**Background**

A firm that leases robot cells to car-body plants and foundries needs a floor-mounted six-axis industrial robot arm for handling, spot welding and machining. Its units run in three shifts, move to a new site several times in their lives and get knocked. Downtime costs the firm more than the purchase price, so this is a premium product.

**Goals**

- Carry 180 kg of tool and load, with its centre of mass 240 mm ahead of the tool face and 270 mm off its axis.
- Reach 2.9 m from the turning axis to the wrist centre, and work all the way round the foot.
- Move the three main axes at 90°/s or more and the wrist axes at 110°/s or more.
- Return to a taught point within 0.1 mm.
- Hold its pose when the power fails.
- If a main axis overruns at full speed, lose only parts that can be renewed on site.
- Allow lubricant and cables to be changed on site with the arm's joints left together.

**Constraints**

- 1,500 robots a year.
- Mass up to 1,300 kg. The foot bolts to a floor plate 850 mm square, and the robot travels by crane or fork truck.
- The firm's tool plates have a 100 mm spigot, eleven M10 screws and one 10 mm pin, equally spaced on a 125 mm circle.
- An existing cabinet supplies 400 V three-phase drives, 24 V and the stop circuit. All its cables plug in at the foot.
- IP65, in halls up to 45 °C.
- The maker is an iron and light-alloy foundry with a machine shop. It cannot grind gear teeth and has no bench for deburring by hand.

---

**What 180 kg asks of each axis**

I number the axes A1 to A6 from the floor. The load weighs 180 × 9.81 = 1,766 N. Its centre lies 215 + 240 = 455 mm ahead of the wrist centre and 270 mm to the side, which is 529 mm away. That gives 1,766 × 0.529 = 934 N m about A4 and A5, and 1,766 × 0.27 = 477 N m about A6. With the arm stretched out the levers are 1.75 m to A3 and 3.10 m to A2: 3.1 and 5.5 kN m before the arm's own weight.

**Where 2.9 m comes from**

A2 stands 330 mm ahead of A1. The link arm is 1,350 mm long, and the arm runs 1,220 mm to the wrist centre, set 115 mm above A3. The link arm's lowest position is 5° above level, so the reach is 330 + 1,345 + 1,225 = 2,900 mm.

The link arm is one-sided. A fork would need a second leg where the A3 gear case and motor stand, and the bridge between its legs would catch the arm as it swings. Beside a single leg, A3 gets 288° of travel. The price is a side moment on the link arm: about 300 mm of offset and the load's own 270 mm give 1.0 kN m.

**Carrying the arm's own weight**

I put the links and wrist at about 7 kN m about A2, still to be weighed. With the load that makes 12.5 kN m, while a 30 N m motor through 230 to 1 gives 6.9 kN m before losses. Something must carry the difference.

A steel spring pulling 28 to 36 kN over the 240 mm stroke must store about 19 kJ. At 200 J/kg it weighs some 95 kg. A hydraulic pull cylinder on two 1 litre gas accumulators does the same, and the accumulators weigh 6.8 kg together.

With a 60 mm bore and a 40 mm rod the oil acts on 1,571 mm². At 176 bar, link arm upright, that is 27.6 kN. At the end of the stroke I expect 230 bar: 36 kN on a 0.208 m lever is 7.5 kN m, a little less after seal friction. About 5 kN m remains for the A2 drive, which is rated at 5.8.

A fast stroke at 55 °C may reach 321 bar, so I design the tube for 330. Its thinnest ring is the seal groove, 70.2 mm outside. There the hoop stress is at most 33 × (35.1² + 30²) / (35.1² − 30²) = 212 MPa, in S355 steel, which yields at 355.

**Six drives from two motors**

Three 30 N m and three 11 N m servomotors, all with resolvers and spring brakes, drive bought cycloidal reducers. The reducers' own angular-contact bearings carry the joints; A5 has a ball bearing opposite as well.

| Axis | Ratio | Rated, N m | Needed, N m | Motor rpm at full speed |
|---|---|---|---|---|
| A2 | 230 | 5,800 | about 5,000 | 4,100 |
| A3 | 200 | 4,900 | about 4,400 | 3,800 |
| A4 | 136 | 1,200 | 934 and the head | 4,070 |
| A5 | 153 | 1,200 | 934 and the head | 3,300 |
| A6 | 84 | 700 | 477 | 3,070 |

A1 carries no weight, only inertia. I estimate 4,100 kg m² at full reach, so its 11,000 N m peak gives 2.7 rad/s² and full speed in 0.7 s. The motors are wound for 4,500 rpm.

The friction of the flange joints must hold the peaks. At the tool, thirteen M8 screws give 13 × 29 kN × 0.14 × 42 mm = 2,200 N m against 1,750.

**A slim wrist, with its motors behind**

An A5 motor is 115 mm square, and the neck is about 114 by 108 mm, so a motor there would swell the wrist that has to enter car bodies. The A4 and A5 motors therefore sit at the arm's rear, and the A6 motor sits inside the arm. Splined shafts lead forward to a spur stage of 22 and 50 teeth. From there a hollow shaft for A5 passes through the neck to bevel gears, and inside it runs the shaft of the A6 motor.

The two connecting shafts are 887 mm long. A solid 25 mm bar would whirl at about 4,100 rpm, just where the A4 motor runs. A 25 by 21 mm tube with welded splined ends whirls at about 5,400.

**Teeth that cannot be ground**

The spur gears are 16MnCr5, hobbed, thinly case-hardened and paired, with 0.1 mm of backlash. They sit ahead of the reducers, which divide the error. On A1, 0.1 / 137.5 / 40 × 2,900 mm is 0.05 mm at the wrist centre, or 0.03 either way.

**Iron for the long links, aluminium near the tool**

Base, column, link arm, arm housing and wrist body are ductile iron, sand-cast and milled. At 1,500 a year patterns and cores pay, and cores form the oil rooms and cable ways. For equal stiffness an aluminium link arm would need its 12 mm walls at about 28 mm. That saves roughly a tenth of their mass and gives thick walls that freeze slowly.

The smaller wrist housings, whose size their reducers set, are A356. Separate shafts are turned 42CrMo4, except for the S355 tubes of the connecting shafts. Brackets and boxes are laser-cut sheet.

**All the way round, and a stop at the end**

A fixed stop would cost A1 some of its full turn. Instead a dog on the column pushes a slider along a curved track in the base, 16.5° to either side of the rear. Dog and slider together take up 10.6°, so contact comes at 180 + 16.5 − 10.6 = 185.9°, just past the ±185° range.

At full speed and reach the arm carries about 6.9 kJ. Four 30 mm holes at each end of the slider are to crush over about 55 mm, which takes a mean of 125 kN. The 77 mm² of wall beside a hole starts to yield at 27 kN, so that force isn't shown yet. Slider and dog are then renewed. The slider comes out under its cover, but the dog's 120 mm screws have no room to drop past the base, so for the dog the column must come off. A2 and A3 have rubber buffers, which take only a slow overrun.

**Cables through A1, then outside**

Nine cables rise through a 90 mm bore in A1. They hang loose for 650 mm between clips, so 185° of turn twists them by 285° per metre. A board on the column reads all six resolvers, so one data cable serves them at the foot. The bundle then rounds the column, runs through the open foot of the link arm and arches over the elbow. Near A2, 500 mm of cable spans 455 mm at most.

**Building and servicing it**

The cable tube and stop go on the base. The column comes down with its reducer and is screwed from below. Link arm and arm follow. The wrist is built on a bench and held by twenty M10 screws. The connecting shafts and rear motors then slide in from behind, and the counterbalance is pinned on. Each of the five oil rooms has a filler and a drain. Gauge cartridges find the zero of A1 to A5, and two notches that of A6.

**Check against the brief**

None of the changes called for below is in the model yet: it still has the one-piece dog and the rubber buffers on A2 and A3, and no fork pockets.

- Payload: drive torque met on A4, A5 and A6: the 266 N m left on A4 and A5 would hold 126 kg at the tool face, far more than the head; the tilting load on the reducers' bearings is to be tested. A2 and A3 to be tested, because their margins of about 15 and 10 per cent rest on estimated weights.
- Reach: met, 2,900 mm. Full circle: met, ±185°.
- Speed: met, at least 105°/s against 90 on the main axes and 129°/s against 110 on the wrist.
- Return within 0.1 mm: to be tested. Unground teeth will also be louder and wear sooner.
- Three shifts and machining: not shown. Tooth wear, bearing life and the arm's stiffness under cutting forces have to be worked out.
- Holding without power: every motor has a brake; to be tested under full load.
- Overrun: on A1 the crush force has to be worked out, with smaller holes if it falls short, then tested by a crash; renewal on site is missed for the dog, which needs the column off the base. Before release its striking end must become a separate block, screwed on from outside. The four M12 screws that hold the dog grip with 4 × 67 kN × 0.14 = 38 kN, so a crush of 125 kN would slide it against their shanks. Block and dog need seats that take the blow, still to be worked out. So does the reducer's joint to the column: its eighteen screws grip with 37 kN m, and the crush brings 125 × 0.281 = 35 on average. A2 and A3 missed; at full speed they depend on software limits and brakes. Before release crush buffers must replace the rubber ones, worked out from each axis's energy; their stroke has to lie beyond the range, or reach is lost. On A2 it also pulls the counterbalance past its 240 mm, so tube and accumulators must be checked for the higher pressure.
- Lubricant: it can be changed with the joints together, but some old oil stays below the A1 and A2 drains. Lower drains or a flush must be worked out. Cable change: to be tested.
- Mass: met, 1,105 of 1,300 kg. Foot: met, 754 mm square, though the connection box and its sockets overhang it by 121 mm at the rear.
- Knocks: box, sockets and outer cables need guards, which are still to be designed.
- Transport: four M20 threads take 1,200 kg eyebolts or fork pockets. By crane, strength met: slung at 45°, two eyebolts alone hold 2 × 860 = 1,720 kg; balance on the hook to be tested. By fork truck missed until the pockets are designed: their section, their fixing to the threads and the robot's balance on the forks have to be worked out.
- Tool plates: met, with a 100 mm recess, eleven M10 threads and one 10 mm hole on 125 mm. Tools with another spigot need an adapter.
- Supply at the foot: met, at most 62 A a motor on 70 A contacts. Plugs: missed for the earth lead, which is bolted. A bolt can't be pulled by mistake; will the firm accept it?
- IP65 and 45 °C: to be tested.
- No tooth grinding: met. No hand deburring: settled for four pieces, at the cost of cycle time. The milling machine breaks the edges of column and track cover, and a belt machine those of connector box and connector panel before they are bent. Burrs on the other pieces, such as those on hobbed teeth and inside the cylinder head, still need a process.
- Cost: not costed.

design.py (build123d, millimetres) builds the pieces and their assembly, and ends with product, the parts list, where each made piece names the folder of its shop programs. Its other words: bodies: what moves as one, the first standing still; joins: how the copies of a body hold; joints: a tree, each at 0 in the pose drawn; loops: pins that close a linkage; couples: gears, screws, belts and cables; followers: pushed along until they touch; springs: their two ends; cables: drawn only; order: each copy with the way it comes from, and how far; show: about six seconds of the product at work; stands: false if it is held, hung or bolted down; mounted: what a wall, door or bench holds; pushed: stays until it is moved on; carries: the load of its use; yearly: how many are made in a year; spec: the ratings, loads, sizes and flows of such a product; drives: what moves each axis; tools: tool points with their payload. Part 1 of 5:

FILE: design.py
"""Six-axis industrial robot: 180 kg at 2.9 m reach, with an in-line wrist and a hydropneumatic counterbalance."""

import math
from bisect import bisect
from dataclasses import dataclass
from functools import cache
from itertools import accumulate

from build123d import *


# ---------------------------------------------------------------- axes and pose

A2_X, A2_Z = 330, 645
LINK_LENGTH, ARM_OFFSET, ARM_LENGTH, FLANGE_X = 1350, 115, 1220, 215
POSE = {"A1": 0, "A2": -136, "A3": 111, "A4": 0, "A5": -3, "A6": 0}
LIMITS = {"A1": (-185, 185), "A2": (-140, -5), "A3": (-120, 168), "A4": (-350, 350), "A5": (-125, 125), "A6": (-350, 350)}
MASTERING = {"A1": -25, "A2": -100, "A3": 100}  # the wrist axes are mastered at 0

LINK = Pos(A2_X, 0, A2_Z) * Rot(0, POSE["A2"], 0)
ELBOW = LINK * Pos(LINK_LENGTH, 0, 0)
ARM = ELBOW * Rot(0, POSE["A3"], 0) * Pos(0, 0, ARM_OFFSET)
WRIST = ARM * Pos(ARM_LENGTH, 0, 0)
SWIVEL = WRIST * Rot(0, POSE["A5"], 0)

STOCK = 3  # on cast faces that are machined
LEAD, CORD_LEAD = 0.5, 1.5  # lead-in chamfer, and that of a small bore which an O-ring enters
SHIM, WASHER_T = 0.5, {8: 1.6, 12: 2.5}  # shims are picked at fitting, in steps of 0.05
PLAY, WIDE_PLAY = 0.04, 0.16  # of a pilot in a bored seat, and in a wide milled one; taken off the shaft
TIGHT, K5, N7 = 0.03, 0.012, 0.02  # interference of a pressed hub, of a bearing on its k5 shaft, and of one in its N7 seat
DOWEL_D, DOWEL_HALF, DOWEL_LEAD, DOWEL_LAND = 8, 10, 0.8, 1.5  # a pilot or a round dowel centres a joint, and a diamond pin sets its angle
PITCH = {3: 0.5, 4: 0.7, 5: 0.8, 6: 1, 8: 1.25, 10: 1.5, 12: 1.75, 16: 2, 20: 2.5}
CLEAR = {3: 3.4, 4: 4.5, 5: 5.5, 6: 6.6, 8: 9, 10: 11, 12: 13.5, 16: 17.5}

# ---------------------------------------------------------------- sketch and feature helpers

CUT = Mode.SUBTRACT
CENTRE = [(0, 0)]
WAYS = {"+X": (1, 0, 0), "-X": (-1, 0, 0), "+Y": (0, 1, 0), "-Y": (0, -1, 0), "+Z": (0, 0, 1), "-Z": (0, 0, -1)}


def facing(way, x=0, y=0, z=0):
    """The work plane through x, y, z that looks that way."""
    return Plane((x, y, z), x_dir=(0, 1, 0) if "X" in way else (1, 0, 0), z_dir=WAYS[way])


def spun(plane, angle):
    return Plane(plane.location * Rot(0, 0, angle))


def polar(r, angle, u=0, v=0):
    return u + r * math.cos(math.radians(angle)), v + r * math.sin(math.radians(angle))


def ring(count, pcd, start=None):
    """Points on a pitch circle; without a start they straddle the x axis."""
    return [polar(pcd / 2, (180 / count if start is None else start) + 360 * k / count) for k in range(count)]


def corners(u, v):
    return [(u, v), (-u, v), (-u, -v), (u, -v)]


def box_outline(u0, u1, v0, v1, r=0):
    return [(u0, v0, r), (u1, v0, r), (u1, v1, r), (u0, v1, r)]


def mirrored(half):
    """The outline that a half makes with its image across the u axis."""
    return half + [(u, -v, *r) for u, v, *r in half[::-1] if v]


def sketch(plane, points):
    """A closed outline through points (u, v), or (u, v, corner radius)."""
    runs = []
    for before, here, after in zip(points[-1:] + points[:-1], points, points[1:] + points[:1]):
        p, r = Vector(*here[:2]), here[2] if len(here) > 2 else 0
        a, b = (Vector(*before[:2]) - p).normalized(), (Vector(*after[:2]) - p).normalized()
        half = math.radians(a.get_angle(b)) / 2
        run = [p + a * (r / math.tan(half)), p + (a + b).normalized() * (r / math.sin(half) - r), p + b * (r / math.tan(half))] if r else [p]
        runs.append([plane.from_local_coords(q) for q in run])
    edges = []
    for run, following in zip(runs, runs[1:] + runs[:1]):
        edges += [Edge.make_three_point_arc(*run)] if len(run) > 1 else []
        edges += [Edge.make_line(run[-1], following[0])] if (run[-1] - following[0]).length > 1e-6 else []
    return Face(Wire(edges))


def turned(points, plane=Plane.XY, mode=Mode.ADD, arc=360):
    """Revolves the half section (radius, height) about the plane's normal."""
    half = sketch(Plane(plane.origin, x_dir=plane.x_dir, z_dir=-plane.y_dir), points)
    return revolve(half, Axis(plane.origin, plane.z_dir), arc, mode=mode)


def sleeve(bore, d, z0, z1, edge=0):
    """Half section of a plain ring or pin, with its outer edges chamfered."""
    rim = [(d / 2 - edge, z0), (d / 2, z0 + edge), (d / 2, z1 - edge), (d / 2 - edge, z1)] if edge else [(d / 2, z0), (d / 2, z1)]
    return [(bore / 2, z0), *rim, (bore / 2, z1)]


def prism(points, plane, height, mode=Mode.ADD):
    return extrude(sketch(plane, points), height, dir=plane.z_dir, mode=mode)


def boss(plane, length, width, radius, depth, draft=8, mode=Mode.ADD):
    """A cast pad with its top on the plane; it widens by its draft down into the wall."""
    grow = depth * math.tan(math.radians(draft))
    return loft([sketch(plane.offset(-z), box_outline(-length / 2 - g, length / 2 + g, -width / 2 - g, width / 2 + g, radius + g)) for z, g in ((0, 0), (depth, grow))], ruled=True, mode=mode)


def drill(plane, points, d, depth):
    """Plain holes from the plane down."""
    add([Solid.make_cylinder(d / 2, depth, Plane(plane.from_local_coords((u, v, 0)), z_dir=-plane.z_dir)) for u, v in points], mode=CUT)


@dataclass
class Seat:
    """A machined round face or bore: its floor lies on the plane and it is clear for height above. A length draws it out into a slot."""

    name: str
    plane: Plane
    d: float
    height: float
    lead: float = 0
    length: float = 0

    def cutters(self):
        r, h, c = self.d / 2, self.height, self.lead
        if self.length:
            return prism(box_outline(-self.length / 2 - r, self.length / 2 + r, -r, r, r), self.plane, h, Mode.PRIVATE).solids()
        return turned([(0, 0), (r, 0), *([(r, h - c)] if c else []), (r + c, h), (0, h)], self.plane, Mode.PRIVATE).solids()


@dataclass
class Holes:
    """Drilled, reamed or tapped holes from the plane down. A thread is drawn at its major diameter, over the tap drill's deeper hole."""

    name: str
    plane: Plane
    points: list
    d: float
    depth: float
    kind: str = "drill"
    fine: float = 0

    @property
    def pitch(self):
        return self.fine or PITCH[self.d]

    @property
    def pilot(self):
        """Diameter and depth of the drilled hole."""
        if self.kind == "tap":
            return round((self.d - self.pitch) * 20) / 20, self.depth + 2 * self.pitch
        return (self.d - 0.25, self.depth + 1) if self.kind == "ream" else (self.d, self.depth)

    def cutters(self):
        d, depth = self.pilot
        below = [(d / 2, -depth), (d / 2, -self.depth)] if self.kind != "drill" else []
        hole = turned([(0, -depth), *below, (self.d / 2, -self.depth), (self.d / 2, 0), (0, 0)], mode=Mode.PRIVATE).solid()
        return [self.plane.location * Pos(u, v) * hole for u, v in self.points]


def machine(features):
    for feature in features:
        add(feature.cutters(), mode=CUT, clean=False)


def eased(rows, count):
    """Rows at even steps on curves that pass through the given rows and never overshoot them."""
    steps = [math.hypot(b[0] - a[0], max(abs(v - u) for u, v in zip(a[1:], b[1:]))) for a, b in zip(rows, rows[1:])]
    rates = [[(v - u) / h for u, v in zip(a, b)] for a, b, h in zip(rows, rows[1:], steps)]
    slopes = [rates[0], *([2 * p * q / (p + q) if p * q > 0 else 0 for p, q in zip(a, b)] for a, b in zip(rates, rates[1:])), rates[-1]]
    out = []
    for i in range(count):
        s, k = i * sum(steps) / (count - 1), 0
        while k < len(steps) - 1 and s > steps[k]:
            s, k = s - steps[k], k + 1
        t, h = s / steps[k], steps[k]
        out.append([(1 + 2 * t) * (1 - t) ** 2 * a + t * (1 - t) ** 2 * h * p + t * t * (3 - 2 * t) * b + t * t * (t - 1) * h * q for a, b, p, q in zip(rows[k], rows[k + 1], slopes[k], slopes[k + 1])])
    return out


def oval(pull, x, y0, y1, z0, z1, fullness):
    """A section across x (fullness 2 an ellipse, 6 nearly square). Its halves lean in by their draft from the parting, y = 0 or z = 0."""
    (u0, u1), highs = ((z0, z1), (y1, y0)) if pull == "y" else ((y0, y1), (z1, z0))
    point = (lambda at, u, v: Vector(at, v, u)) if pull == "y" else Vector
    turns, edges = [k * math.pi / 200 for k in range(201)], []
    rise = [math.sin(t) ** (2 / fullness) if 0 < k < 200 else 0 for k, t in enumerate(turns)]
    for high in highs:
        lean = 0.012 * (fullness - 2) * abs(high)
        fine = [point(x, (u0 + u1) / 2 + ((u1 - u0) / 2 - lean * r) * math.copysign(abs(math.cos(t)) ** (2 / fullness), math.cos(t)), high * r) for t, r in zip(turns, rise)]
        run = [0, *accumulate((b - a).length for a, b in zip(fine, fine[1:]))]
        spots = [(bisect(run, run[-1] * k / 12) - 1, run[-1] * k / 12) for k in range(1, 12)]
        points = [fine[0], *(fine[i] + (fine[i + 1] - fine[i]) * ((s - run[i]) / (run[i + 1] - run[i])) for i, s in spots), fine[-1]]
        ways = [point(0, -lean, way * high).normalized() * (run[-1] / 12) for way in (1, -1)]
        edges.append(Edge.make_spline(points, ways, parameters=list(range(13)), scale=False))
    return Wire(edges)


def flowing(rows, pull, count=20):
    """A smooth body along x through rows (x, y0, y1, z0, z1, fullness)."""
    return Solid.make_loft([oval(pull, *row) for row in eased(rows, count)])


def inset(rows, wall):
    return [(x, y0 + wall, y1 - wall, z0 + wall, z1 - wall, n) for x, y0, y1, z0, z1, n in rows]


def tangent_plane(x, y, z, radius, angle, way):
    """The plane of a stop face that stands at an angle about a y axis through x, z and looks round it, anticlockwise if way is 1."""
    (u, v), (c, s) = polar(radius, angle, x, z), polar(1, angle)
    return Plane((u, y, v), x_dir=(c, 0, s), z_dir=(-way * s, 0, way * c))


def radial_plane(x, y, z, radius, angle):
    """The plane that looks away from a y axis through x, z; its own x lies along that axis."""
    (u, v), (c, s) = polar(radius, angle, x, z), polar(1, angle)
    return Plane((u, y, v), x_dir=(0, 1, 0), z_dir=(c, 0, s))


# ---------------------------------------------------------------- sizes of the bought drive units


@dataclass
class Motor:
    """Servomotor. Its flange face is z = 0 and its shaft points to +z."""

    square: float
    length: float
    spigot: float
    pcd: float
    screw: int
    torque: float
    socket: int  # thread of the power socket
    kg: tuple  # housing, stator, rotor, brake, resolver


@dataclass
class Reducer:
    """Cycloidal reducer. The case's flange stands on z = 0 and the output face looks to +z."""

    flange: tuple  # diameter, thickness
    spigot: tuple  # diameter, length behind the flange
    barrel: tuple  # diameter, height of its front edge
    output: tuple  # diameter, height of the output face
    case_screw: int
    case_holes: list
    out_screw: int
    out_holes: list
    shaft: float  # input shaft
    ratio: float
    kg: tuple  # case, carrier, input, each main bearing, each disc


MOTOR_FLANGE = 10
MOTOR_RPM = 4500  # a winding of 80 V per 1000 rpm
LARGE_MOTOR = Motor(180, 315, 130, 215, 12, 30, 40, (6, 11, 7, 3, 0.16))
SMALL_MOTOR = Motor(115, 195, 80, 130, 8, 11, 23, (1.7, 2.4, 1.6, 1, 0.16))

A2_BOLTS = [polar(110, post + step) for post in (60, 180, 300) for step in (-30, -15, 0, 15, 30)]
A5_BOLTS = [polar(81, side * angle) for side in (1, -1) for angle in range(70, 131, 12)]
A5_DOWEL = polar(81, -58)
A6_BOLTS = ring(14, 84, 0)  # a dowel and thirteen M8, whose friction alone holds 2200 N m
A1 = Reducer((476, 80), (400, 12), (410, 104), (360, 123), 12, ring(18, 436), 16, ring(15, 300), 170, 40, (56, 46, 11, 4.5, 7.3))
A2 = Reducer((398, 25), (344, 40), (344, 110), (300, 135), 12, ring(24, 373), 16, A2_BOLTS, 48, 230, (30, 46, 2, 5, 12))
A3 = Reducer((320, 18), (272, 22), (272, 86), (230, 101), 10, ring(24, 298), 12, ring(18, 186), 48, 200, (16, 24, 3.5, 2, 4.5))
A4 = Reducer((228, 15), (180, 40), (192, 48), (178, 57), 10, ring(20, 210), 8, ring(18, 162), 56, 60, (6.7, 7.2, 1.2, 0.7, 1.3))
A5 = Reducer((236, 14), (170, 8), (194, 62), (180, 69), 8, ring(12, 214), 8, A5_BOLTS, 30, 45, (7.2, 6.5, 0.45, 0.4, 1))
A6 = Reducer((200, 12), (150, 28), (160, 20), (140, 32), 6, ring(16, 184), 8, A6_BOLTS[1:], 24, 104, (3.2, 3.6, 0.17, 0.24, 0.5))

PLUG, PLUG_PITCH, SMALL_PLUG, SMALL_PLUG_PITCH = 18, 1.5, 10, 1  # DIN 908

# At its mastering angle the sprung pin of a cartridge on one link stands over a notch in the next, and the gauge pushes it in
GAUGE_THREAD, GAUGE_REACH, GAUGE_GAP, GAUGE_ROOM, NOTCH, NOTCH_DEPTH = 8, 22, 1, 26, 5, 2  # the reach is from the cartridge's seat to the notched face


def gauge_thread(plane, wall, points=CENTRE):
    return Holes("mastering cartridge", plane, points, GAUGE_THREAD, wall + 3, "tap")


def gauge_recess(plane):
    """Cuts the cored room for a cartridge into a stop lug."""
    turned([(0, 0), (GAUGE_ROOM / 2, 0, 3), (GAUGE_ROOM / 2 + 2, 60), (0, 60)], plane, CUT)


def gauge_notch(plane):
    """A notch along x in the face that lies on the plane."""
    return Seat("mastering notch", plane.offset(-NOTCH_DEPTH), NOTCH, NOTCH_DEPTH + 1, length=10)


def small_plug_seat(plane, way):
    """Spot face, thread and oil way of a small screw plug."""
    return [Seat("oil plug face", plane, 20, 24), Holes("oil way", plane, CENTRE, 7, way), Holes("oil plug", plane, CENTRE, SMALL_PLUG, 9, "tap", SMALL_PLUG_PITCH)]


# ---------------------------------------------------------------- base

FOOT, FOOT_T, BASE_TOP, BASE_ROOF = 754, 32, 228, 194
COLUMN_FOOT = 345
A1_PLANE = facing("-Z", z=COLUMN_FOOT)
A1_SEAT = COLUMN_FOOT - A1.output[1]
FOOT_OUTLINE = [(u * c - v * s, u * s + v * c, r) for c, s in ((1, 0), (0, 1), (-1, 0), (0, -1)) for u, v, r in ((FOOT / 2, -295, 40), (FOOT / 2, -180, 40), (335, -135, 40), (335, 135, 40), (FOOT / 2, 180, 40), (FOOT / 2, 295, 40))]
ANCHORS, ANCHOR_FACE = corners(340, 250) + corners(250, 340), 46  # M24 anchors
LIFTING_POINTS = corners(340, 198)  # M20 for eyebolts of 1200 kg each or for fork pockets
TOWER_X, TOWER_HALF, DUCT_Z, DUCT_D = -345, 150, 112, 110
TRACK = facing("+Z", z=BASE_TOP)
TRACK_R, TRACK_W, TRACK_DEPTH, SLIDER_HALF, SLIDER_TRAVEL = 281, 36, 14, 28, 16.5  # curved track of the A1 stop
TRACK_SCREWS = [polar(TRACK_R + side * 31, 180 + a) for side in (1, -1) for a in range(-45, 46, 15)]
LEDGE_R, LEDGE_W, LEDGE_HALF, LEDGE_WALL = 266, 134, 41, 14  # hollow housing of the track
LEDGE_MOUTH_R, LEDGE_MOUTH_W = 215, 70  # where its room opens into the base
BASE_CLIP = spun(facing("-Z", -232, 33, DUCT_Z + 26), -90)
BOX_SCREWS = corners(105, 50)
BASE_EARTHS = [(u, -98) for u in (-50, 0, 50)]  # a bolt for each earth lead
TUBE_D, TUBE_COLLAR, TUBE_COLLAR_T = 100, 116, 6
BASE_FEATURES = [
    Seat("floor face", facing("-Z"), 1000, STOCK + 1),
    Seat("bolt face under the roof", facing("-Z", z=BASE_ROOF), 340, STOCK + 1),
    Seat("top face", facing("+Z", z=BASE_TOP), 790, STOCK + 1),
    Seat("A1 reducer seat", facing("+Z", z=A1_SEAT), A1.output[0], BASE_TOP - A1_SEAT, 1),
    Seat("cable tube seat", facing("+Z", z=A1_SEAT - TUBE_COLLAR_T), TUBE_COLLAR, TUBE_COLLAR_T, LEAD),
    *[Seat("anchor spot face", facing("+Z", u, v, FOOT_T - 2), ANCHOR_FACE, 4) for u, v in ANCHORS],
    Holes("anchor holes", facing("-Z"), ANCHORS, 25, FOOT_T),
    Holes("locating holes", facing("-Z"), [(295, 295), (-295, -295)], 20, FOOT_T + 2, "ream"),
    Holes("lifting threads", facing("-Z"), LIFTING_POINTS, 20, FOOT_T + 6, "tap"),
    Holes("A1 carrier bolts", facing("+Z", z=A1_SEAT), A1.out_holes, CLEAR[A1.out_screw], A1_SEAT - BASE_ROOF + 1),
    Holes("track cover screws", TRACK, TRACK_SCREWS, 8, 17, "tap"),
    Holes("clip screw", BASE_CLIP, CENTRE, 6, 12, "tap"),
    Holes("connector box screws", facing("-X", TOWER_X, 0, DUCT_Z), BOX_SCREWS, 6, 12, "tap"),
    Holes("earth bolts", facing("-X", TOWER_X, 0, DUCT_Z), BASE_EARTHS, 8, 13, "tap"),
]


def arc_slot(width, half, z, radius=TRACK_R):
    """A curved slot about A1, centred on the robot's rear."""
    with BuildSketch(Plane.XY.offset(z)) as slot:
        SlotArc(Edge.make_circle(radius, start_angle=180 - half, end_angle=180 + half), width)
    return slot.sketch.face()


def track_floor():
    return arc_slot(TRACK_W, SLIDER_HALF + SLIDER_TRAVEL, BASE_TOP - TRACK_DEPTH)


@cache
def base_skin():
    top = BASE_TOP + STOCK
    with BuildPart() as skin:
        loft([sketch(Plane.XY.offset(z), [(u * f, v * f, r) for u, v, r in FOOT_OUTLINE]) for z, f in ((-STOCK, 1), (FOOT_T, 0.995))], ruled=True)
        turned([(0, 20), (318, 20), (318, FOOT_T + 1), (275, FOOT_T + 4, 40), (213, 200, 60), (211, top), (0, top)])
        boss(facing("+Z", (TOWER_X - 2 - 120) / 2, 0, top), -TOWER_X + 2 - 120, 2 * TOWER_HALF - 16, 24, top + STOCK, 1.2)
        extrude(arc_slot(LEDGE_W + 8, LEDGE_HALF, 20, LEDGE_R), top - 20, dir=(0, 0, 1), taper=1.2)
        prism(corners(TOWER_HALF - 10, 130), facing("-X", TOWER_X, 0, DUCT_Z), 10, CUT)
    return skin.part


@cache
def base_core():
    with BuildPart() as core:
        turned([(0, -50), (266, -50), (268, -STOCK), (259, FOOT_T + 4), (201, BASE_ROOF - STOCK, 20), (48, BASE_ROOF - STOCK, 8), (46, BASE_TOP + 40), (0, BASE_TOP + 40)])
        boss(facing("+Z", -235, 0, BASE_ROOF), 176, 2 * TOWER_HALF - 44, 14, BASE_ROOF - FOOT_T + 6, 1)
        for width, half, radius in ((LEDGE_W - 2 * LEDGE_WALL + 6, LEDGE_HALF, LEDGE_R), (LEDGE_MOUTH_W, LEDGE_HALF - 1, LEDGE_MOUTH_R)):
            extrude(arc_slot(width, half, FOOT_T - 6, radius), BASE_ROOF - FOOT_T + 6, dir=(0, 0, 1), taper=1)
        boss(BASE_CLIP, 24, 20, 8, 60, 4, CUT)
        turned(sleeve(0, DUCT_D, -40, 50), facing("-X", TOWER_X, 0, DUCT_Z))
        turned(sleeve(110, 350, BASE_ROOF - STOCK, BASE_TOP), mode=CUT)
    return core.part


def make_base():
    with BuildPart() as base:
        add(base_skin())
        add(base_core(), mode=CUT)
        machine(BASE_FEATURES)
        extrude(track_floor(), TRACK_DEPTH, dir=(0, 0, 1), mode=CUT)
    return base.part


# ---------------------------------------------------------------- rotating column

DECK_Z, GEAR_ROOF = 415, 392
COLUMN_WALLS = (12, 12, 12, 18, 26, 28, 24, 20)  # from the tail to the shoulder, thickest beside the windows
COLUMN_ROWS = [
    (-505, -120, 20, 560, 625, 3), (-490, -140, 36, 530, 644, 4), (-450, -150, 55, 505, 652, 5), (-330, -150, 145, 448, 656, 5), (-200, -142, 208, 385, 660, 5),
    (-50, -122, 214, 368, 668, 5), (75, -76, 185, 368, 705, 4.5), (150, -42, 150, 372, 755, 4), (240, -38, 105, 405, 790, 3.5), (330, -34, 55, 450, 800, 3),
]
DECK = [(0, COLUMN_FOOT - STOCK), (A1.flange[0] / 2, COLUMN_FOOT - STOCK), (A1.flange[0] / 2, 384, 14), (200, 406, 40), (0, 411)]
A1_CENTRES, A1_MOTOR_ANGLE = 165, 160
A1_MOTOR = facing("+Z", *polar(A1_CENTRES, A1_MOTOR_ANGLE), DECK_Z)
A1_MOTOR_PAD, A1_MOTOR_PAD_T, PINION_ROOM = 268, 33, 76
A2_FACE, A2_FLANGE_Y, A2_FLANGE_D, A2_OPENING = -45, 24, 300, 256
A2_PLANE = facing("-Y", A2_X, A2_FACE, A2_Z)
A2_FLANGE = facing("+Y", A2_X, A2_FLANGE_Y, A2_Z)
A2_FLANGE_SCREWS = ring(8, 280)
SHOULDER_DRUM = [(0, A2_FACE - STOCK), (202, A2_FACE - STOCK), (204, 0), (202, 52, 40), (186, 80, 10), (0, 80)]
PIVOT_X, PIVOT_Z, PIVOT_FACE, PIVOT_D, PIVOT_DEPTH, BALANCE_Y = -450, 590, -205, 50, 70, -250
BUFFER, BUFFER_H, STOP_GAP = 48, 27, 30  # at the end of its range a dog stands the stop gap from the buffer's seat
A2_STOP_R, A2_STOP_Y, A2_STOP_ANGLES = 229, -110, (-62, 140)
A2_BUFFERS = [tangent_plane(A2_X, A2_STOP_Y, A2_Z, A2_STOP_R, angle, way).offset(-STOP_GAP) for angle, way in zip(A2_STOP_ANGLES, (1, -1))]
A2_NOTCH_R, A2_GAUGE_ANGLE = 201, 158
A2_GAUGE = radial_plane(A2_X, -95, A2_Z, A2_NOTCH_R + GAUGE_REACH, A2_GAUGE_ANGLE)
RDC_PAD = facing("+Z", -376, -52, 664)
RDC_SCREWS = corners(38, 72)
RDC_RIBS = [facing("-Y", RDC_PAD.origin.X + u, -140, RDC_PAD.origin.Z - 20) for u, _ in RDC_SCREWS[1::-1]]
REAR_HOLDER = facing("-Y", -289, -156, 468)
DECK_HOLDER = facing("+Z", -5, -196, 410)
HOLDER_SCREWS = [(-15, 0), (15, 0)]
A1_FILLER = facing("+Z", -105, -158, 414)
WELL_CLIP = spun(facing("+Y", -33, -74, 505), 180)
COLUMN_EYE = facing("+Z", A2_X, 10, A2_Z + 200)  # for an M16 eyebolt
SIDE_BOSS = facing("-Y", -60, -128, 602)
COLUMN_FEATURES = [
    Seat("A1 reducer face", A1_PLANE, A1.flange[0] + 4, STOCK + 1),
    Seat("A1 spigot bore", A1_PLANE.offset(-A1.spigot[1] - 1), A1.spigot[0], A1.spigot[1] + 1, 1),
    Holes("A1 case screws", A1_PLANE, A1.case_holes, A1.case_screw, 23, "tap"),
    Seat("A1 motor face", A1_MOTOR, 240, STOCK + 1),
    Seat("A1 motor bore", A1_MOTOR.offset(GEAR_ROOF - DECK_Z - 1), LARGE_MOTOR.spigot, DECK_Z - GEAR_ROOF + 1, 1),
    Holes("A1 motor screws", A1_MOTOR, ring(4, LARGE_MOTOR.pcd), LARGE_MOTOR.screw, 16, "tap"),
    Seat("tube seal face", facing("+Z", z=DECK_Z), 140, STOCK + 1),
    Seat("tube seal bore", facing("+Z", z=DECK_Z - 12), 120, 12, 1),
    Seat("converter box pads", RDC_PAD, 250, STOCK + 1),
    Holes("converter box screws", RDC_PAD, RDC_SCREWS, 6, 11, "tap"),
    Seat("deck holder pad", DECK_HOLDER, 40, STOCK + 1, length=34),
    Holes("deck holder screws", DECK_HOLDER, HOLDER_SCREWS, 6, 10, "tap"),
    Seat("oil filler face", A1_FILLER, 40, STOCK + 1),
    Holes("oil filler", A1_FILLER, CENTRE, PLUG, 25, "tap", PLUG_PITCH),
    Seat("A2 reducer face", A2_PLANE, A2.flange[0] + 9, STOCK + 1),
    Seat("A2 spigot bore", A2_PLANE.offset(-A2.spigot[1] - 2), A2.spigot[0], A2.spigot[1] + 2, 1),
    Holes("A2 case screws", A2_PLANE, A2.case_holes, A2.case_screw, 23, "tap"),
    Seat("pivot face", facing("-Y", PIVOT_X, PIVOT_FACE, PIVOT_Z), 100, STOCK + 1),
    Seat("pivot bore", facing("-Y", PIVOT_X, PIVOT_FACE + PIVOT_DEPTH + 1, PIVOT_Z), PIVOT_D, PIVOT_DEPTH + 1, 1),
    Seat("rear holder pad", REAR_HOLDER, 40, STOCK + 1, length=34),
    Holes("rear holder screws", REAR_HOLDER, HOLDER_SCREWS, 6, 10, "tap"),
    Holes("dress thread", SIDE_BOSS, CENTRE, 8, 12, "tap"),
    Seat("motor flange face", A2_FLANGE, A2_FLANGE_D + 4, STOCK + 1),
    Seat("motor flange bore", A2_FLANGE.offset(-28), A2_OPENING, 28, 1),
    Holes("motor flange screws", A2_FLANGE, A2_FLANGE_SCREWS, 8, 15, "tap"),
    Seat("eyebolt face", COLUMN_EYE, 40, 8),
    Holes("eyebolt", COLUMN_EYE, CENTRE, 16, 28, "tap"),
    gauge_thread(A2_GAUGE, 18.5),
    Holes("clip screw", WELL_CLIP, CENTRE, 6, 12, "tap"),
    *[Holes("buffer screw", plane, CENTRE, 6, 14, "tap") for plane in A2_BUFFERS],
]


def lug_outline(planes, r0, r1):
    """Side view of the lug between two stop faces, from r0 inside their middles to r1 outside."""
    points = [planes[0].origin - planes[0].x_dir * r0, planes[0].origin + planes[0].x_dir * r1, planes[1].origin + planes[1].x_dir * r1, planes[1].origin - planes[1].x_dir * r0]
    return [(p.X, p.Z, 2) for p in points]


@cache
def column_skin():
    with BuildPart() as skin:
        add(flowing(COLUMN_ROWS, "y"))
        turned(DECK)
        turned([(0, -A1_MOTOR_PAD_T), (A1_MOTOR_PAD / 2, -A1_MOTOR_PAD_T, 12), (A1_MOTOR_PAD / 2, 70), (0, 70)], A1_MOTOR)
        turned(SHOULDER_DRUM, facing("+Y", A2_X, 0, A2_Z))
        turned([(0, STOCK), (A2_FLANGE_D / 2 + 3, STOCK), (A2_FLANGE_D / 2 + 9, 150), (0, 150)], A2_FLANGE, CUT)
        turned([(0, -110), (56, -110), (44, STOCK), (0, STOCK)], facing("-Y", PIVOT_X, PIVOT_FACE, PIVOT_Z))
        for seat, way, backs in zip(A2_BUFFERS, (-1, 1), ((-90, -75), (174, 167))):
            faces = [lug_outline((seat, tangent_plane(A2_X, 0, A2_Z, A2_STOP_R, back, way)), 43, BUFFER / 2 + 1) for back in backs]
            loft([sketch(facing("-Y", y=y), face) for y, face in zip((0, A2_STOP_Y - BUFFER / 2), faces)], ruled=True)
        gauge_recess(A2_GAUGE)
        turned(sleeve(0, A2.flange[0] + 12, STOCK, 90), A2_PLANE, CUT)
        for plane in RDC_RIBS:
            boss(plane, 30, 42, 4, 180, 0.8)
        boss(REAR_HOLDER.offset(STOCK), 56, 26, 10, 120, 4)
        boss(DECK_HOLDER.offset(STOCK), 56, 26, 8, 18, 10)
        turned([(0, -24), (13, -24), (10, 0, 2), (0, 0)], SIDE_BOSS)
        turned([(0, -14), (20, -14), (17, STOCK), (0, STOCK)], A1_FILLER)
    return skin.part


@cache
def column_core():
    """The well round the A1 motor with its windows, the A1 gear room and the A2 oil room."""
    with BuildPart() as core:
        rows = [(-482, *COLUMN_ROWS[1][1:]), *COLUMN_ROWS[2:-1]]
        add(flowing([inset([row], wall)[0] for row, wall in zip(rows, COLUMN_WALLS)], "y"))
        turned([(0, -PIVOT_DEPTH - 12), (46, -PIVOT_DEPTH - 12), (70, 0), (0, 0)], facing("-Y", PIVOT_X, PIVOT_FACE, PIVOT_Z), CUT)
        prism([(-285, -66, 40), (76, -76, 74), (76, 85, 74), (-285, 150, 50)], facing("+Z", z=470), 290)
        prism([(-190, 470, 40), (20, 460, 45), (20, 560, 45), (-190, 560, 40)], facing("-Y", y=260), 200)
        prism(box_outline(-385, -300, -95, -5, 30), facing("+Z", z=400), 130)
        turned([(0, 300), (262, 300), (262, DECK_Z + STOCK), (0, DECK_Z + STOCK)], mode=CUT)
        turned(sleeve(0, A1_MOTOR_PAD - 16, -A1_MOTOR_PAD_T, STOCK), A1_MOTOR, CUT)
        boss(WELL_CLIP, 30, 24, 10, 30, 8, CUT)
        turned([(0, -60), (200, -60), (198, 26), (172, 68), (172, 200), (0, 200)], facing("+Y", A2_X, 0, A2_Z), CUT)
        turned(sleeve(0, 244, STOCK, 330), A1_MOTOR)
        turned(sleeve(0, 144, DECK_Z + STOCK, 750))
        turned([(0, 300), (197, 300), (196, GEAR_ROOF, 4), (53, GEAR_ROOF), (53, DECK_Z + 10), (0, DECK_Z + 10)])
        turned(sleeve(0, LARGE_MOTOR.spigot - 2 * STOCK, GEAR_ROOF - DECK_Z - 3, 10), A1_MOTOR)
        turned(sleeve(0, PINION_ROOM, COLUMN_FOOT + 15 - DECK_Z, 0), A1_MOTOR)
        bore, depth = A2.spigot[0] / 2 - STOCK, A2.spigot[1] + 2 - STOCK
        turned([(0, 40), (bore, 40), (bore, -depth), (A2_OPENING / 2 - STOCK, -depth), (A2_OPENING / 2 - STOCK, -130), (0, -130)], A2_PLANE)
    return core.part


def make_column():
    with BuildPart() as column:
        add(column_skin())
        add(column_core(), mode=CUT)
        machine(COLUMN_FEATURES)
    return column.part


# ---------------------------------------------------------------- link arm: x from A2 to A3, z to its rear

LINK_WALL, LINK_PARTING, HUB_FACE, HUB_RIM, ELBOW_RIM, ELBOW_FLOOR = 12, -214, -224, -88, -136, -228
LINK_ROWS = [  # x, inner face y, front z, rear z, front crease y and z, rear crease y and z, ridge y
    (-104, -184, -152, 282, -268, -140, -306, 280, -356), (-40, -184, -178, 283, -278, -142, -306, 280, -363), (10, -184, -184, 279, -290, -133, -308, 275, -368),
    (70, -180, -178, 243, -304, -122, -312, 236, -373), (140, -160, -162, 184, -324, -112, -330, 168, -379), (220, -142, -143, 150, -350, -105, -355, 130, -388),
    (330, -152, -132, 134, -386, -100, -386, 112, -403), (460, -176, -127, 127, -405, -97, -405, 104, -415), (630, -188, -121, 121, -412, -96, -412, 100, -420),
    (900, -190, -106, 106, -402, -91, -402, 95, -410), (1080, -188, -104, 104, -378, -94, -378, 97, -386), (1215, -174, -130, 130, -336, -104, -336, 108, -343),
    (1290, -146, -156, 156, -310, -128, -310, 128, -316), (1350, -139, -163, 163, -289, -143, -289, 143, -294), (1410, -139, -151, 151, -270, -135, -270, 135, -275),
    (1460, -139, -120, 120, -255, -103, -255, 103, -259), (1495, -139, -74, 74, -245, -58, -245, 58, -248), (1510, -139, -30, 30, -240, -20, -240, 20, -242),
]
HUB_DISH = [(0, HUB_FACE + 4), (150, HUB_FACE + 4, 10), (162, HUB_FACE, 10)]
HUB = [*HUB_DISH, (191, HUB_FACE, 9), (193, -140, 150), (199, HUB_RIM, 3), (0, HUB_RIM)]
CRANK, EAR_R, EAR_FLOOR, EAR_SLOT, ROD_PIN_D = 215, 62, -303, 50, 40
MOUTH = [(-130, -215), (-102, -180), (-47, 0, 60), (-EAR_R, CRANK + EAR_R, EAR_R - 1), (40, CRANK + EAR_R + 2), (40, 320), (-130, 320)]
A2_OUT, A3_FACE = A2_FACE - A2.output[1], -104
A3_OUT = A3_FACE - A3.output[1]
ELBOW_OPENING, ELBOW_PILOT, HUB_PILOT = 224, 150, 150
LINK_PADS = [spun(facing("-Y", x, y), 90) for x, y in ((178, -387), (1066, -394))]
LINK_BOSSES = [spun(facing("-Y", 634 + u, -424, v), 45 if u * v > 0 else -45) for u, v in corners(80, 80)]
LOCK_PLANE = spun(facing("-Y", 0, EAR_FLOOR, CRANK), 134)
LOCK_SCREWS = [(-12, 0), (12, 0), (38, 0)]
HUB_HOLDER = spun(facing("-Y", -80, HUB_FACE - 5, 24), 90)
HUB_HOLDER_SCREWS = [(-30, 0), (30, 0)]
A3_STOP_R, A3_STOP_Y, A3_DOG_HALF = 202, -142, 16
A3_STOP_ANGLES = (LIMITS["A3"][0] + 180 - A3_DOG_HALF, LIMITS["A3"][1] - 180 + A3_DOG_HALF)
A3_NOTCH_R, A3_GAUGE_ANGLE = 168, sum(A3_STOP_ANGLES) / 2
NOTCH_PADS = [Plane(spun(facing("+Y", x, y), -angle).location * Pos(r, 0)) for x, y, r, angle in (
    (0, HUB_RIM, A2_NOTCH_R, A2_GAUGE_ANGLE + MASTERING["A2"]), (LINK_LENGTH, ELBOW_RIM, A3_NOTCH_R, A3_GAUGE_ANGLE - MASTERING["A3"]))]
HUB_PAD = Plane(spun(facing("+Y", 0, HUB_RIM), 160).location * Pos(A2_NOTCH_R, 0))
LINK_EARTH = Plane(facing("-Y", LINK_LENGTH, ELBOW_FLOOR).location * Rot(0, 0, 240) * Pos(101, 0) * Rot(0, 0, 180))
LINK_FEATURES = [
    Seat("A2 output face", facing("+Y", 0, A2_OUT), A2.output[0] + 10, STOCK + 1),
    Seat("A2 pilot bore", facing("+Y", 0, A2_OUT - 7), HUB_PILOT, 7, 1),
    Holes("A2 carrier bolts", facing("+Y", 0, A2_OUT), A2.out_holes, A2.out_screw, 28, "tap"),
    Seat("A3 output face", facing("+Y", LINK_LENGTH, A3_OUT), A3.output[0] + 10, STOCK + 1),
    Seat("A3 pilot bore", facing("+Y", LINK_LENGTH, ELBOW_FLOOR - STOCK - 1), ELBOW_PILOT, A3_OUT - ELBOW_FLOOR + STOCK + 1, 1),
    Seat("elbow bolt face", facing("-Y", LINK_LENGTH, ELBOW_FLOOR), ELBOW_OPENING - 5, STOCK + 1),
    Holes("A3 carrier bolts", facing("+Y", LINK_LENGTH, A3_OUT), A3.out_holes, CLEAR[A3.out_screw], A3_OUT - ELBOW_FLOOR + STOCK),
    Seat("lock plate pocket", LOCK_PLANE, 64, 30, length=38),
    Seat("rod pin bore", LOCK_PLANE.offset(-113), ROD_PIN_D, 113, 1),
    Holes("lock plate screw", LOCK_PLANE, LOCK_SCREWS[2:], 8, 17, "tap"),
    *[Seat("dress pad", plane, 63, STOCK + 1, length=140) for plane in LINK_PADS],
    *[Holes("dress pad threads", plane, HOLDER_SCREWS, 8, 12, "tap") for plane in LINK_PADS],
    *[Seat("load boss", plane, 60, STOCK + 1) for plane in LINK_BOSSES],
    *[Holes("load boss thread", plane, CENTRE, 12, 16, "tap") for plane in LINK_BOSSES],
    Holes("hub holder screws", HUB_HOLDER, HUB_HOLDER_SCREWS, 6, 10, "tap"),
    Holes("earth bolt", LINK_EARTH, CENTRE, 8, 13, "tap"),
    *[Seat("mastering notch", Plane(plane.location * Pos(3, 0, -12)), NOTCH, 13, length=NOTCH) for plane in NOTCH_PADS],
]


def link_section(row, wall=0):
    x, inner, front, rear, front_y, front_z, rear_y, rear_z, ridge = row
    edge = min(24, (rear - front) / 4, 6 + (ELBOW_RIM - inner) / 2)
    points = [(inner - wall, front + wall + 3, edge - wall / 2), (LINK_PARTING - wall, front + wall), (front_y + wall, front_z + wall, 11), (ridge + wall, 0, 20),
              (rear_y + wall, rear_z - wall, 11), (LINK_PARTING - wall, rear - wall), (inner - wall, rear - wall - 3, edge - wall / 2)]
    return sketch(facing("+X", x), points).outer_wire()


@cache
def link_skin():
    with BuildPart() as skin:
        add(Solid.make_loft([link_section(row) for row in eased(LINK_ROWS, 44)]))
        prism(MOUTH, facing("-Y", y=-100), 400, CUT)
        groove = [row for row in eased(LINK_ROWS, 44) if LINK_PADS[0].origin.X - 22 < row[0] < LINK_PADS[1].origin.X + 22]
        add(Solid.make_loft([sketch(facing("+X", row[0]), [(row[-1] + 11, 0, 20), (row[-1] - 5, 60), (row[-1] - 5, -60)]).outer_wire() for row in groove]), mode=CUT)
        turned(HUB, spun(facing("+Y"), 180))
        turned([(0, -212), (158, -212), (156, ELBOW_RIM), (0, ELBOW_RIM)], spun(facing("+Y", LINK_LENGTH), 180))
        for plane in LINK_PADS:
            boss(plane.offset(STOCK), 146, 46, 14, 42, 10)
        for plane in LINK_BOSSES:
            boss(plane.offset(STOCK), 50, 30, 14, 26, 12)
        for limit, stop, way in zip(LIMITS["A2"][::-1], A2_STOP_ANGLES, (1, -1)):
            prism([polar(184, stop + limit), (*polar(242, stop + limit), 4), (*polar(242, stop + limit + 4 * way), 4), polar(184, stop + limit + 22 * way)], facing("-Y", y=HUB_RIM - 4), 42)
        for plane, length in zip((*NOTCH_PADS, HUB_PAD), (110, 60, 110)):
            prism(mirrored([(-16, 30), (0, 14, 4)]), plane, -length)
        prism([(*polar(r, 180 + a, LINK_LENGTH), 2) for r, a in ((152, -A3_DOG_HALF), (224, -A3_DOG_HALF), (224, 6 - A3_DOG_HALF), (168, 0), (224, A3_DOG_HALF - 6), (224, A3_DOG_HALF), (152, A3_DOG_HALF))], facing("-Y", y=ELBOW_RIM - 1), 60)
        boss(HUB_HOLDER, 96, 36, 12, 12)
    return skin.part


@cache
def link_core():
    """The hollow from the open foot to the elbow opening, and the rod eye's slot."""
    rows = [(x, inner, max(front, -140), min(rear, 148), fy, max(fz, -124), min(ry, fy), min(rz, 140), ridge + (10 if 200 < x < 1100 else 2)) for x, inner, front, rear, fy, fz, ry, rz, ridge in LINK_ROWS[:13]]
    with BuildPart() as core:
        add(Solid.make_loft([link_section(row, LINK_WALL) for row in eased(rows, 30)]))
        prism([(-110, 162), (150, 162, 12), (150, 320), (-110, 320)], facing("-Y", y=BALANCE_Y + EAR_SLOT / 2), EAR_SLOT)
        turned([*HUB_DISH, (204, HUB_FACE, 12), (208, HUB_RIM), (0, HUB_RIM)], spun(facing("+Y"), 180), CUT)
        boss(HUB_HOLDER, 96, 36, 12, 12, mode=CUT)
        turned([(0, ELBOW_FLOOR - STOCK), (156, ELBOW_FLOOR - STOCK, 12), (160, -100), (0, -100)], facing("+Y", LINK_LENGTH), CUT)
        turned([(0, STOCK), (ELBOW_OPENING / 2 - 2, STOCK), (ELBOW_OPENING / 2 - 1, 16), (ELBOW_OPENING / 2 + 6, 18), (ELBOW_OPENING / 2 + 9, 160), (0, 160)], facing("-Y", LINK_LENGTH, ELBOW_FLOOR))
    return core.part


@cache
def link_recesses():
    """The rooms of the A2 and A3 reducers."""
    with BuildPart() as core:
        turned([(0, -26), (HUB_PILOT / 2 - 5, -26, 8), (HUB_PILOT / 2 - STOCK, STOCK), (136, STOCK), (142, -24, 8), (173, -24, 8), (176, 20), (178, 130), (0, 130)], facing("+Y", 0, A2_OUT))
        turned([(0, -40), (ELBOW_PILOT / 2 - STOCK - 1, -40), (ELBOW_PILOT / 2 - STOCK, STOCK), (139, STOCK, 6), (142, 110), (0, 110)], facing("+Y", LINK_LENGTH, A3_OUT))
    return core.part


def make_link_arm():
    with BuildPart() as link:
        add(link_skin())
        add([link_core(), link_recesses()], mode=CUT)
        machine(LINK_FEATURES)
    return link.part


# ---------------------------------------------------------------- arm housing: x along A4, from above A3

ARM_WALL, ARM_REAR, ARM_FRONT, A3_FAR_Y = 10, -140, 680, 120
ARM_ROWS = [
    (ARM_REAR - STOCK, -126, 123, -114, 114, 5), (-90, -120, 120, -128, 116, 4), (0, -110, 112, -150, 118, 3), (100, -106, 108, -148, 114, 2.5),
    (200, -104, 104, -118, 106, 2.2), (350, -104, 104, -106, 102, 2), (520, -114, 114, -114, 114, 2), (ARM_FRONT - 8, -119, 119, -119, 119, 2),
]
ELBOW_DRUM = [(0, A3_FACE - STOCK), (162, A3_FACE - STOCK), (166, 0), (158, 60, 120), (128, A3_FAR_Y + STOCK), (0, A3_FAR_Y + STOCK)]
A3_PLANE = facing("-Y", 0, A3_FACE, -ARM_OFFSET)
A3_CASE_ANGLE, A3_CASE_BORE = 225, 130
A3_CASE = spun(facing("+Y", 0, A3_FAR_Y, -ARM_OFFSET), A3_CASE_ANGLE)
A3_CASE_SCREWS = ring(4, 215, 0)[1:]
A3_CASE_BOSS = (28, 29)  # diameter and depth of the boss behind each thread
SPUR_CENTRES, SHAFT_ANGLES = 72, {"A4": 144, "A5": -36}
SHAFT_AT = {axis: polar(SPUR_CENTRES, angle) for axis, angle in SHAFT_ANGLES.items()}
REAR_MOTORS = {axis: facing("-X", ARM_REAR, *at) for axis, at in SHAFT_AT.items()}
REAR_FACE_D = 158
REAR_BOSS = facing("-X", ARM_REAR, *polar(55, 135, *SHAFT_AT["A4"]))  # round the A4 motor's outermost thread
A3_BUFFERS = [tangent_plane(0, A3_STOP_Y, -ARM_OFFSET, A3_STOP_R, angle, way).offset(-STOP_GAP) for angle, way in zip(A3_STOP_ANGLES, (1, -1))]
A3_GAUGE = radial_plane(0, -143, -ARM_OFFSET, A3_NOTCH_R + GAUGE_REACH, A3_GAUGE_ANGLE)
ARM_CLIP = facing("-Y", 290, -112, 4)
ARM_PADS = [facing("-Y", 390, -113, 6), facing("-Y", 378, -64, -86)]
BELLY_CLIP = facing("-Z", 270, 0, -114)
A6_GROMMET = facing("+Y", 330, 108, -10)
EARTH_POINT = spun(facing("-Z", 250, -44, -112), 120)
A3_DRAIN, A3_SUMP = facing("-Z", 0, -58, -ARM_OFFSET - 160), [(0, -112)]
SHAFT_ROOM = 35  # cored channel for the A4 shaft past the A3 boss
TOP_PADS = [spun(facing("+Z", x, 0, 122), 90) for x in (-100, 36)]
FEED_RIB, FEED_RIB_CRESTS = 26, ([(-30, 96), (-95, 80, 25), (-95, -10)], [(-38, 96), (-79, 55, 20), (-79, 20)])  # ribs that feed the pads from the A3 ring as they freeze
ARM_BOSS = facing("-Y", 96, -107, 52)
ARM_FEATURES = [
    Seat("A3 reducer face", A3_PLANE, A3.flange[0] + 8, 22),
    Seat("A3 spigot bore", A3_PLANE.offset(-A3.spigot[1] - 1), A3.spigot[0], A3.spigot[1] + 1, 1),
    Holes("A3 case screws", A3_PLANE, A3.case_holes, A3.case_screw, 20, "tap"),
    Seat("clip pad", ARM_CLIP, 40, STOCK + 1, length=20),
    Holes("clip screw", ARM_CLIP, CENTRE, 6, 12, "tap"),
    Holes("dress pad threads", ARM_PADS[0], [(-22, 0), (22, 0)], 8, 10, "tap"),
    Seat("gear case face", A3_CASE, 262, STOCK + 1),
    Seat("gear case bore", A3_CASE.offset(-10), A3_CASE_BORE, 10, 1),
    Holes("gear case screws", A3_CASE, A3_CASE_SCREWS, 12, 20, "tap"),
    Holes("earth bolt", EARTH_POINT, CENTRE, 8, 13, "tap"),
    Seat("grommet face", A6_GROMMET, 63, STOCK + 1),
    Seat("grommet bore", A6_GROMMET.offset(-26), 40, 26, 1),
    Seat("wrist face", facing("+X", ARM_FRONT), 250, STOCK + 1),
    Seat("wrist pilot bore", facing("+X", ARM_FRONT - 6), 190, 6, 1),
    Holes("wrist screws", facing("+X", ARM_FRONT), A4.case_holes, A4.case_screw, 33, "tap"),
    *[Seat("rear motor face", plane, REAR_FACE_D, 30) for plane in REAR_MOTORS.values()],
    *[Seat("rear motor bore", plane.offset(-20), SMALL_MOTOR.spigot, 20, 1) for plane in REAR_MOTORS.values()],
    *[Holes("rear motor screws", plane, ring(4, SMALL_MOTOR.pcd), SMALL_MOTOR.screw, 12, "tap") for plane in REAR_MOTORS.values()],
    *[Holes("load pad threads", plane, [(-40, 0), (40, 0)], 10, 14, "tap") for plane in TOP_PADS],
    Holes("belly clip screw", BELLY_CLIP, CENTRE, 6, 12, "tap"),
    Seat("oil plug face", A3_DRAIN, 26, 8),
    Holes("oil way", A3_DRAIN, CENTRE, 10, 52),
    Holes("oil way", A3_PLANE.offset(-A3.spigot[1] - 1), A3_SUMP, 8, 24),
    Holes("oil plug", A3_DRAIN, CENTRE, PLUG, 15, "tap", PLUG_PITCH),
    gauge_thread(A3_GAUGE, 15),
    *[Holes("buffer screw", plane, CENTRE, 6, 14, "tap") for plane in A3_BUFFERS],
]

@cache
def arm_skin():
    with BuildPart() as skin:
        add(flowing(ARM_ROWS, "y"))
        turned([(0, -22), (116, -22), (122, -14, 4), (122, STOCK), (0, STOCK)], spun(facing("+X", ARM_FRONT), 45))
        turned(ELBOW_DRUM, spun(facing("+Y", z=-ARM_OFFSET), 90))
        loft([sketch(facing("-Y", y=y), lug_outline(A3_BUFFERS, BUFFER / 2 + 1, reach)) for y, reach in ((-50, 40), (A3_STOP_Y - BUFFER / 2, BUFFER / 2 + 1))], ruled=True)
        gauge_recess(A3_GAUGE)
        boss(ARM_CLIP.offset(STOCK), 44, 24, 10, 18, 12)
        for plane, depth in zip(ARM_PADS, (16, 50)):
            boss(plane, 72, 22, 9, depth, 6)
        boss(facing("-Y", 600, -76, -92), 30, 22, 10, 44, 12)
        turned([(0, -16), (31, -16), (27, STOCK), (0, STOCK)], A6_GROMMET)
        for plane in TOP_PADS:
            boss(plane, 116, 30, 13, 20, 12)
        boss(BELLY_CLIP, 30, 30, 12, 16, 12)
        boss(facing("-Z", EARTH_POINT.origin.X, -23, EARTH_POINT.origin.Z), 22, 66, 10, 22, 12)
        turned([(0, -16), (13, -16), (10, 0, 3), (0, 0)], ARM_BOSS)
        turned([(0, -44), (8, -44), (20, -16, 20), (20, STOCK), (0, STOCK)], REAR_BOSS)
    return skin.part


@cache
def arm_core():
    """The dry room of the connecting shafts and the A6 motor."""
    with BuildPart() as core:
        add(flowing([(ARM_REAR + 18, -112, 112, -106, 103, 4.6), *inset(ARM_ROWS[1:-1], ARM_WALL), (610, -106, 106, -106, 106, 2), (640, -90, 90, -90, 90, 2)], "y", 24))
        turned([(0, -80), (150, -80), (154, 0), (146, 58, 100), (128, 100), (0, 100)], spun(facing("+Y", z=-ARM_OFFSET), 90))
        turned([(0, -140), (178, -140), (172, -73), (46, -68, 10), (46, 70), (84, 97), (140, 97), (140, 140), (0, 140)], spun(facing("+Y", z=-ARM_OFFSET), 90), CUT)
        drill(A3_CASE, A3_CASE_SCREWS, *A3_CASE_BOSS)
        turned(sleeve(0, 184, -70, 70), spun(facing("+X", ARM_FRONT), 45))
        prism([(u, v, 8) for u, v in corners(SHAFT_ROOM / 2, SHAFT_ROOM / 2)], facing("+X", -110, *SHAFT_AT["A4"]), 220)
        boss(facing("+Y", 0, A3_DRAIN.origin.Y + 18, A3_DRAIN.origin.Z + 32), 36, 68, 14, 40, 3, CUT)
        for plane, crest in zip(TOP_PADS, FEED_RIB_CRESTS):
            boss(Plane(plane.location * Rot(180, 0, 0)).offset(26), 112, 28, 13, 24, 12, CUT)
            prism([*crest, (-130, 0), (-130, 120), (-30, 120)], facing("+X", plane.origin.X - FEED_RIB / 2), FEED_RIB, CUT)
        for plane in REAR_MOTORS.values():
            turned(sleeve(0, REAR_FACE_D + 2 * ARM_WALL, -17, 40), plane, CUT)
        for plane in REAR_MOTORS.values():
            turned([(0, -24), (SMALL_MOTOR.spigot / 2 - STOCK, -24), (SMALL_MOTOR.spigot / 2 - STOCK, STOCK - 0.5), (REAR_FACE_D / 2 - 2, STOCK - 0.5), (REAR_FACE_D / 2 - 2, 60), (0, 60)], plane)
    return core.part


@cache
def arm_oil_core():
    """The A3 oil room, which tunnels through the dry room to the gear case."""
    bore, floor, mouth = A3.spigot[0] / 2 - STOCK, A3_FACE + A3.spigot[1] + 1 - STOCK, A3_CASE_BORE / 2 - STOCK
    with BuildPart() as core:
        turned([(0, -150), (bore, -150), (bore, floor), (34, floor), (34, 76), (mouth, 102), (mouth, 160), (0, 160)], facing("+Y", z=-ARM_OFFSET))
    return core.part


def make_arm_housing():
    with BuildPart() as arm:
        add(arm_skin())
        add([arm_core(), arm_oil_core()], mode=CUT)
        machine(ARM_FEATURES)
    return arm.part


# ---------------------------------------------------------------- spur gear housing and A4 housing, in the arm's coordinates

HOUSING_D, SPUR_FLOOR, SPLIT_X, A4_X = 236, 708, 760, 835
A4_PLANE = facing("+X", A4_X)
PINION_BEARING, PINION_SEAL = (25, 42, 9), (25, 40, 7)  # 61905 and a lip seal to DIN 3760
NOSE_BEARING = (25, 37, 7)  # 61805, which passes the wheels' teeth on its pinion
A6_MOTOR = spun(facing("-X", ARM_FRONT), -SHAFT_ANGLES["A5"])
HOUSING_DOWELS = [polar(100, 54), polar(100, 234)]
A4_DOWELS = [(u, -v) for u, v in HOUSING_DOWELS]
A4_PLUGS = [facing(way, 784, 0, side * (HOUSING_D / 2 - 3)) for way, side in (("-Z", -1), ("+Z", 1))]  # drain and filler
TIE_SCREWS, TIE_SINK = ring(4, 210, 18), 8.5  # they hold both housings to the A4 reducer while the wrist is off the arm
WAVE_WASHER = (35, 41.6, 0.5, 1.8)  # bore, outside, strip, room: it preloads the bearings of a shaft
SPUR_HOUSING_FEATURES = [
    Seat("joint face", facing("+X", SPLIT_X), HOUSING_D + 8, STOCK + 1),
    *[Seat("bearing face", facing("+X", SPUR_FLOOR, *at), 50, STOCK + 1) for at in (*SHAFT_AT.values(), (0, 0))],
    *[Seat("bearing seat", facing("+X", SPUR_FLOOR - PINION_BEARING[2] - WAVE_WASHER[3], *at), PINION_BEARING[1], PINION_BEARING[2] + WAVE_WASHER[3], LEAD) for at in (*SHAFT_AT.values(), (0, 0))],
    *[Seat("shaft passage", facing("+X", ARM_FRONT - STOCK - 1, *at), 36, SPUR_FLOOR - ARM_FRONT) for at in (*SHAFT_AT.values(), (0, 0))],
    Holes("wrist screws", facing("+X", SPLIT_X), A4.case_holes, CLEAR[A4.case_screw], SPLIT_X - ARM_FRONT + 1),
    Holes("dowels", facing("+X", SPLIT_X), HOUSING_DOWELS, DOWEL_D, DOWEL_HALF + 1, "ream"),
    Holes("tie screws", facing("+X", SPLIT_X), TIE_SCREWS, CLEAR[8], SPLIT_X - ARM_FRONT - TIE_SINK + 1),
    *[Seat("counterbore", facing("-X", ARM_FRONT + TIE_SINK, *at), 15, TIE_SINK + STOCK + 1) for at in TIE_SCREWS],
    *[Seat("seal clearance", facing("-X", ARM_FRONT, *at), 54, 6) for at in SHAFT_AT.values()],
    *[Seat("seal seat", facing("-X", ARM_FRONT + PINION_SEAL[2] + LEAD, *at), PINION_SEAL[1], PINION_SEAL[2] + LEAD, LEAD) for at in SHAFT_AT.values()],
    Seat("A6 motor bore", A6_MOTOR.offset(-8), SMALL_MOTOR.spigot, 8, 1),
    Holes("A6 motor screws", A6_MOTOR, ring(4, SMALL_MOTOR.pcd), SMALL_MOTOR.screw, 18, "tap"),
]
A4_HOUSING_FEATURES = [
    Seat("joint face", facing("-X", SPLIT_X), HOUSING_D + 8, STOCK + 1),
    *[Seat("bearing seat", facing("-X", SPLIT_X + NOSE_BEARING[2], *at), *NOSE_BEARING[1:], LEAD) for at in SHAFT_AT.values()],
    *[Seat("inner ring relief", facing("-X", SPLIT_X + PINION_BEARING[2] + 2, *at), 33, 5) for at in SHAFT_AT.values()],
    Holes("dowels", facing("-X", SPLIT_X), A4_DOWELS, DOWEL_D, DOWEL_HALF + 1, "ream"),
    Seat("A4 reducer face", A4_PLANE, HOUSING_D + 8, STOCK + 1),
    Seat("A4 spigot bore", A4_PLANE.offset(-A4.spigot[1] - 1), A4.spigot[0], A4.spigot[1] + 1, 1),
    Holes("wrist screws", A4_PLANE, A4.case_holes, CLEAR[A4.case_screw], A4_X - SPLIT_X + 1),
    Holes("tie screws", A4_PLANE, TIE_SCREWS, CLEAR[8], A4_X - SPLIT_X + 1),
    *[Seat("oil plug face", plane, 26, 6) for plane in A4_PLUGS],
    *[Holes("oil plug", plane, CENTRE, PLUG, 36, "tap", PLUG_PITCH) for plane in A4_PLUGS],
]
WRIST_PILOT = (176, 190 - WIDE_PLAY, 5)  # bore, outside, height


@cache
def spur_housing_skin():
    bore, d, height = WRIST_PILOT
    with BuildPart() as skin:
        turned([(0, ARM_FRONT - STOCK), (bore / 2 - 5, ARM_FRONT - STOCK), (bore / 2 - STOCK, ARM_FRONT - height - STOCK), (d / 2 + STOCK, ARM_FRONT - height - STOCK), (d / 2 + 5, ARM_FRONT - STOCK),
                (HOUSING_D / 2 - 1, ARM_FRONT - STOCK), (HOUSING_D / 2 + 0.6, SPLIT_X + STOCK), (0, SPLIT_X + STOCK)], facing("+X"))
    return skin.part


@cache
def spur_housing_core():
    with BuildPart() as core:
        with BuildSketch(facing("+X", SPUR_FLOOR + 2)) as room:
            Circle(86)
            with Locations(*SHAFT_AT.values()):
                Circle(26.5)
            fillet(room.vertices().filter_by(lambda v: abs(Vector(v).length - 86) < 0.01 and abs(v.Y) > 1), 10)
        extrude(amount=SPLIT_X - SPUR_FLOOR + 30)
    return core.part


def make_spur_gear_housing():
    bore, d, height = WRIST_PILOT
    with BuildPart() as housing:
        add(spur_housing_skin())
        add(spur_housing_core(), mode=CUT)
        turned([(0, 0), (bore / 2, 0), (bore / 2, height), (d / 2 - LEAD, height), (d / 2, height - LEAD), (d / 2, 0), (HOUSING_D, 0), (HOUSING_D, 20), (0, 20)], facing("-X", ARM_FRONT), CUT)
        machine(SPUR_HOUSING_FEATURES)
    return housing.part


@cache
def a4_housing_skin():
    with BuildPart() as skin:
        turned([(0, SPLIT_X - STOCK), (HOUSING_D / 2, SPLIT_X - STOCK), (A4.flange[0] / 2 + 1, A4_X + STOCK), (0, A4_X + STOCK)], facing("+X"))
    return skin.part


@cache
def a4_housing_core():
    bore = A4.spigot[0] / 2 - STOCK
    with BuildPart() as core:
        turned([(0, SPLIT_X - 30), (32, SPLIT_X - 30), (33, SPLIT_X + 15), (bore - 1, SPLIT_X + 15, 4), (bore + 0.5, A4_X + 30), (0, A4_X + 30)], facing("+X"))
    return core.part


def make_a4_housing():
    with BuildPart() as housing:
        add(a4_housing_skin())
        add(a4_housing_core(), mode=CUT)
        machine(A4_HOUSING_FEATURES)
    return housing.part


# ---------------------------------------------------------------- wrist body, about the wrist centre

NECK_X, NECK_FLANGE, HEAD_R, HEAD_NEAR, HEAD_FAR, DISC_Y, DISC_D = A4_X + A4.output[1] - ARM_LENGTH, 16, 58, -60, 45, 30, 184
NECK_ROWS = [(NECK_X + 10, -70, 70, -70, 70, 2), (-296, -62, 62, -62, 62, 2), (-230, -58, 56, -54, 54, 2.4), (-175, -56, 49, -46, 46, 3.2), (-120, -56, 46, -46, 46, 3.8), (-20, -57, 42, -46, 46, 4)]
NECK_BEARING, NECK_BEARING_X = (30, 72, 19), -63  # 6306
YOKE_BEARING, YOKE_SEAL = (45, 68, 12), (45, 68, 8)  # 61909 and a lip seal
YOKE_SEAT = YOKE_BEARING[2] + YOKE_SEAL[2]
WHEEL_ROOM = 98
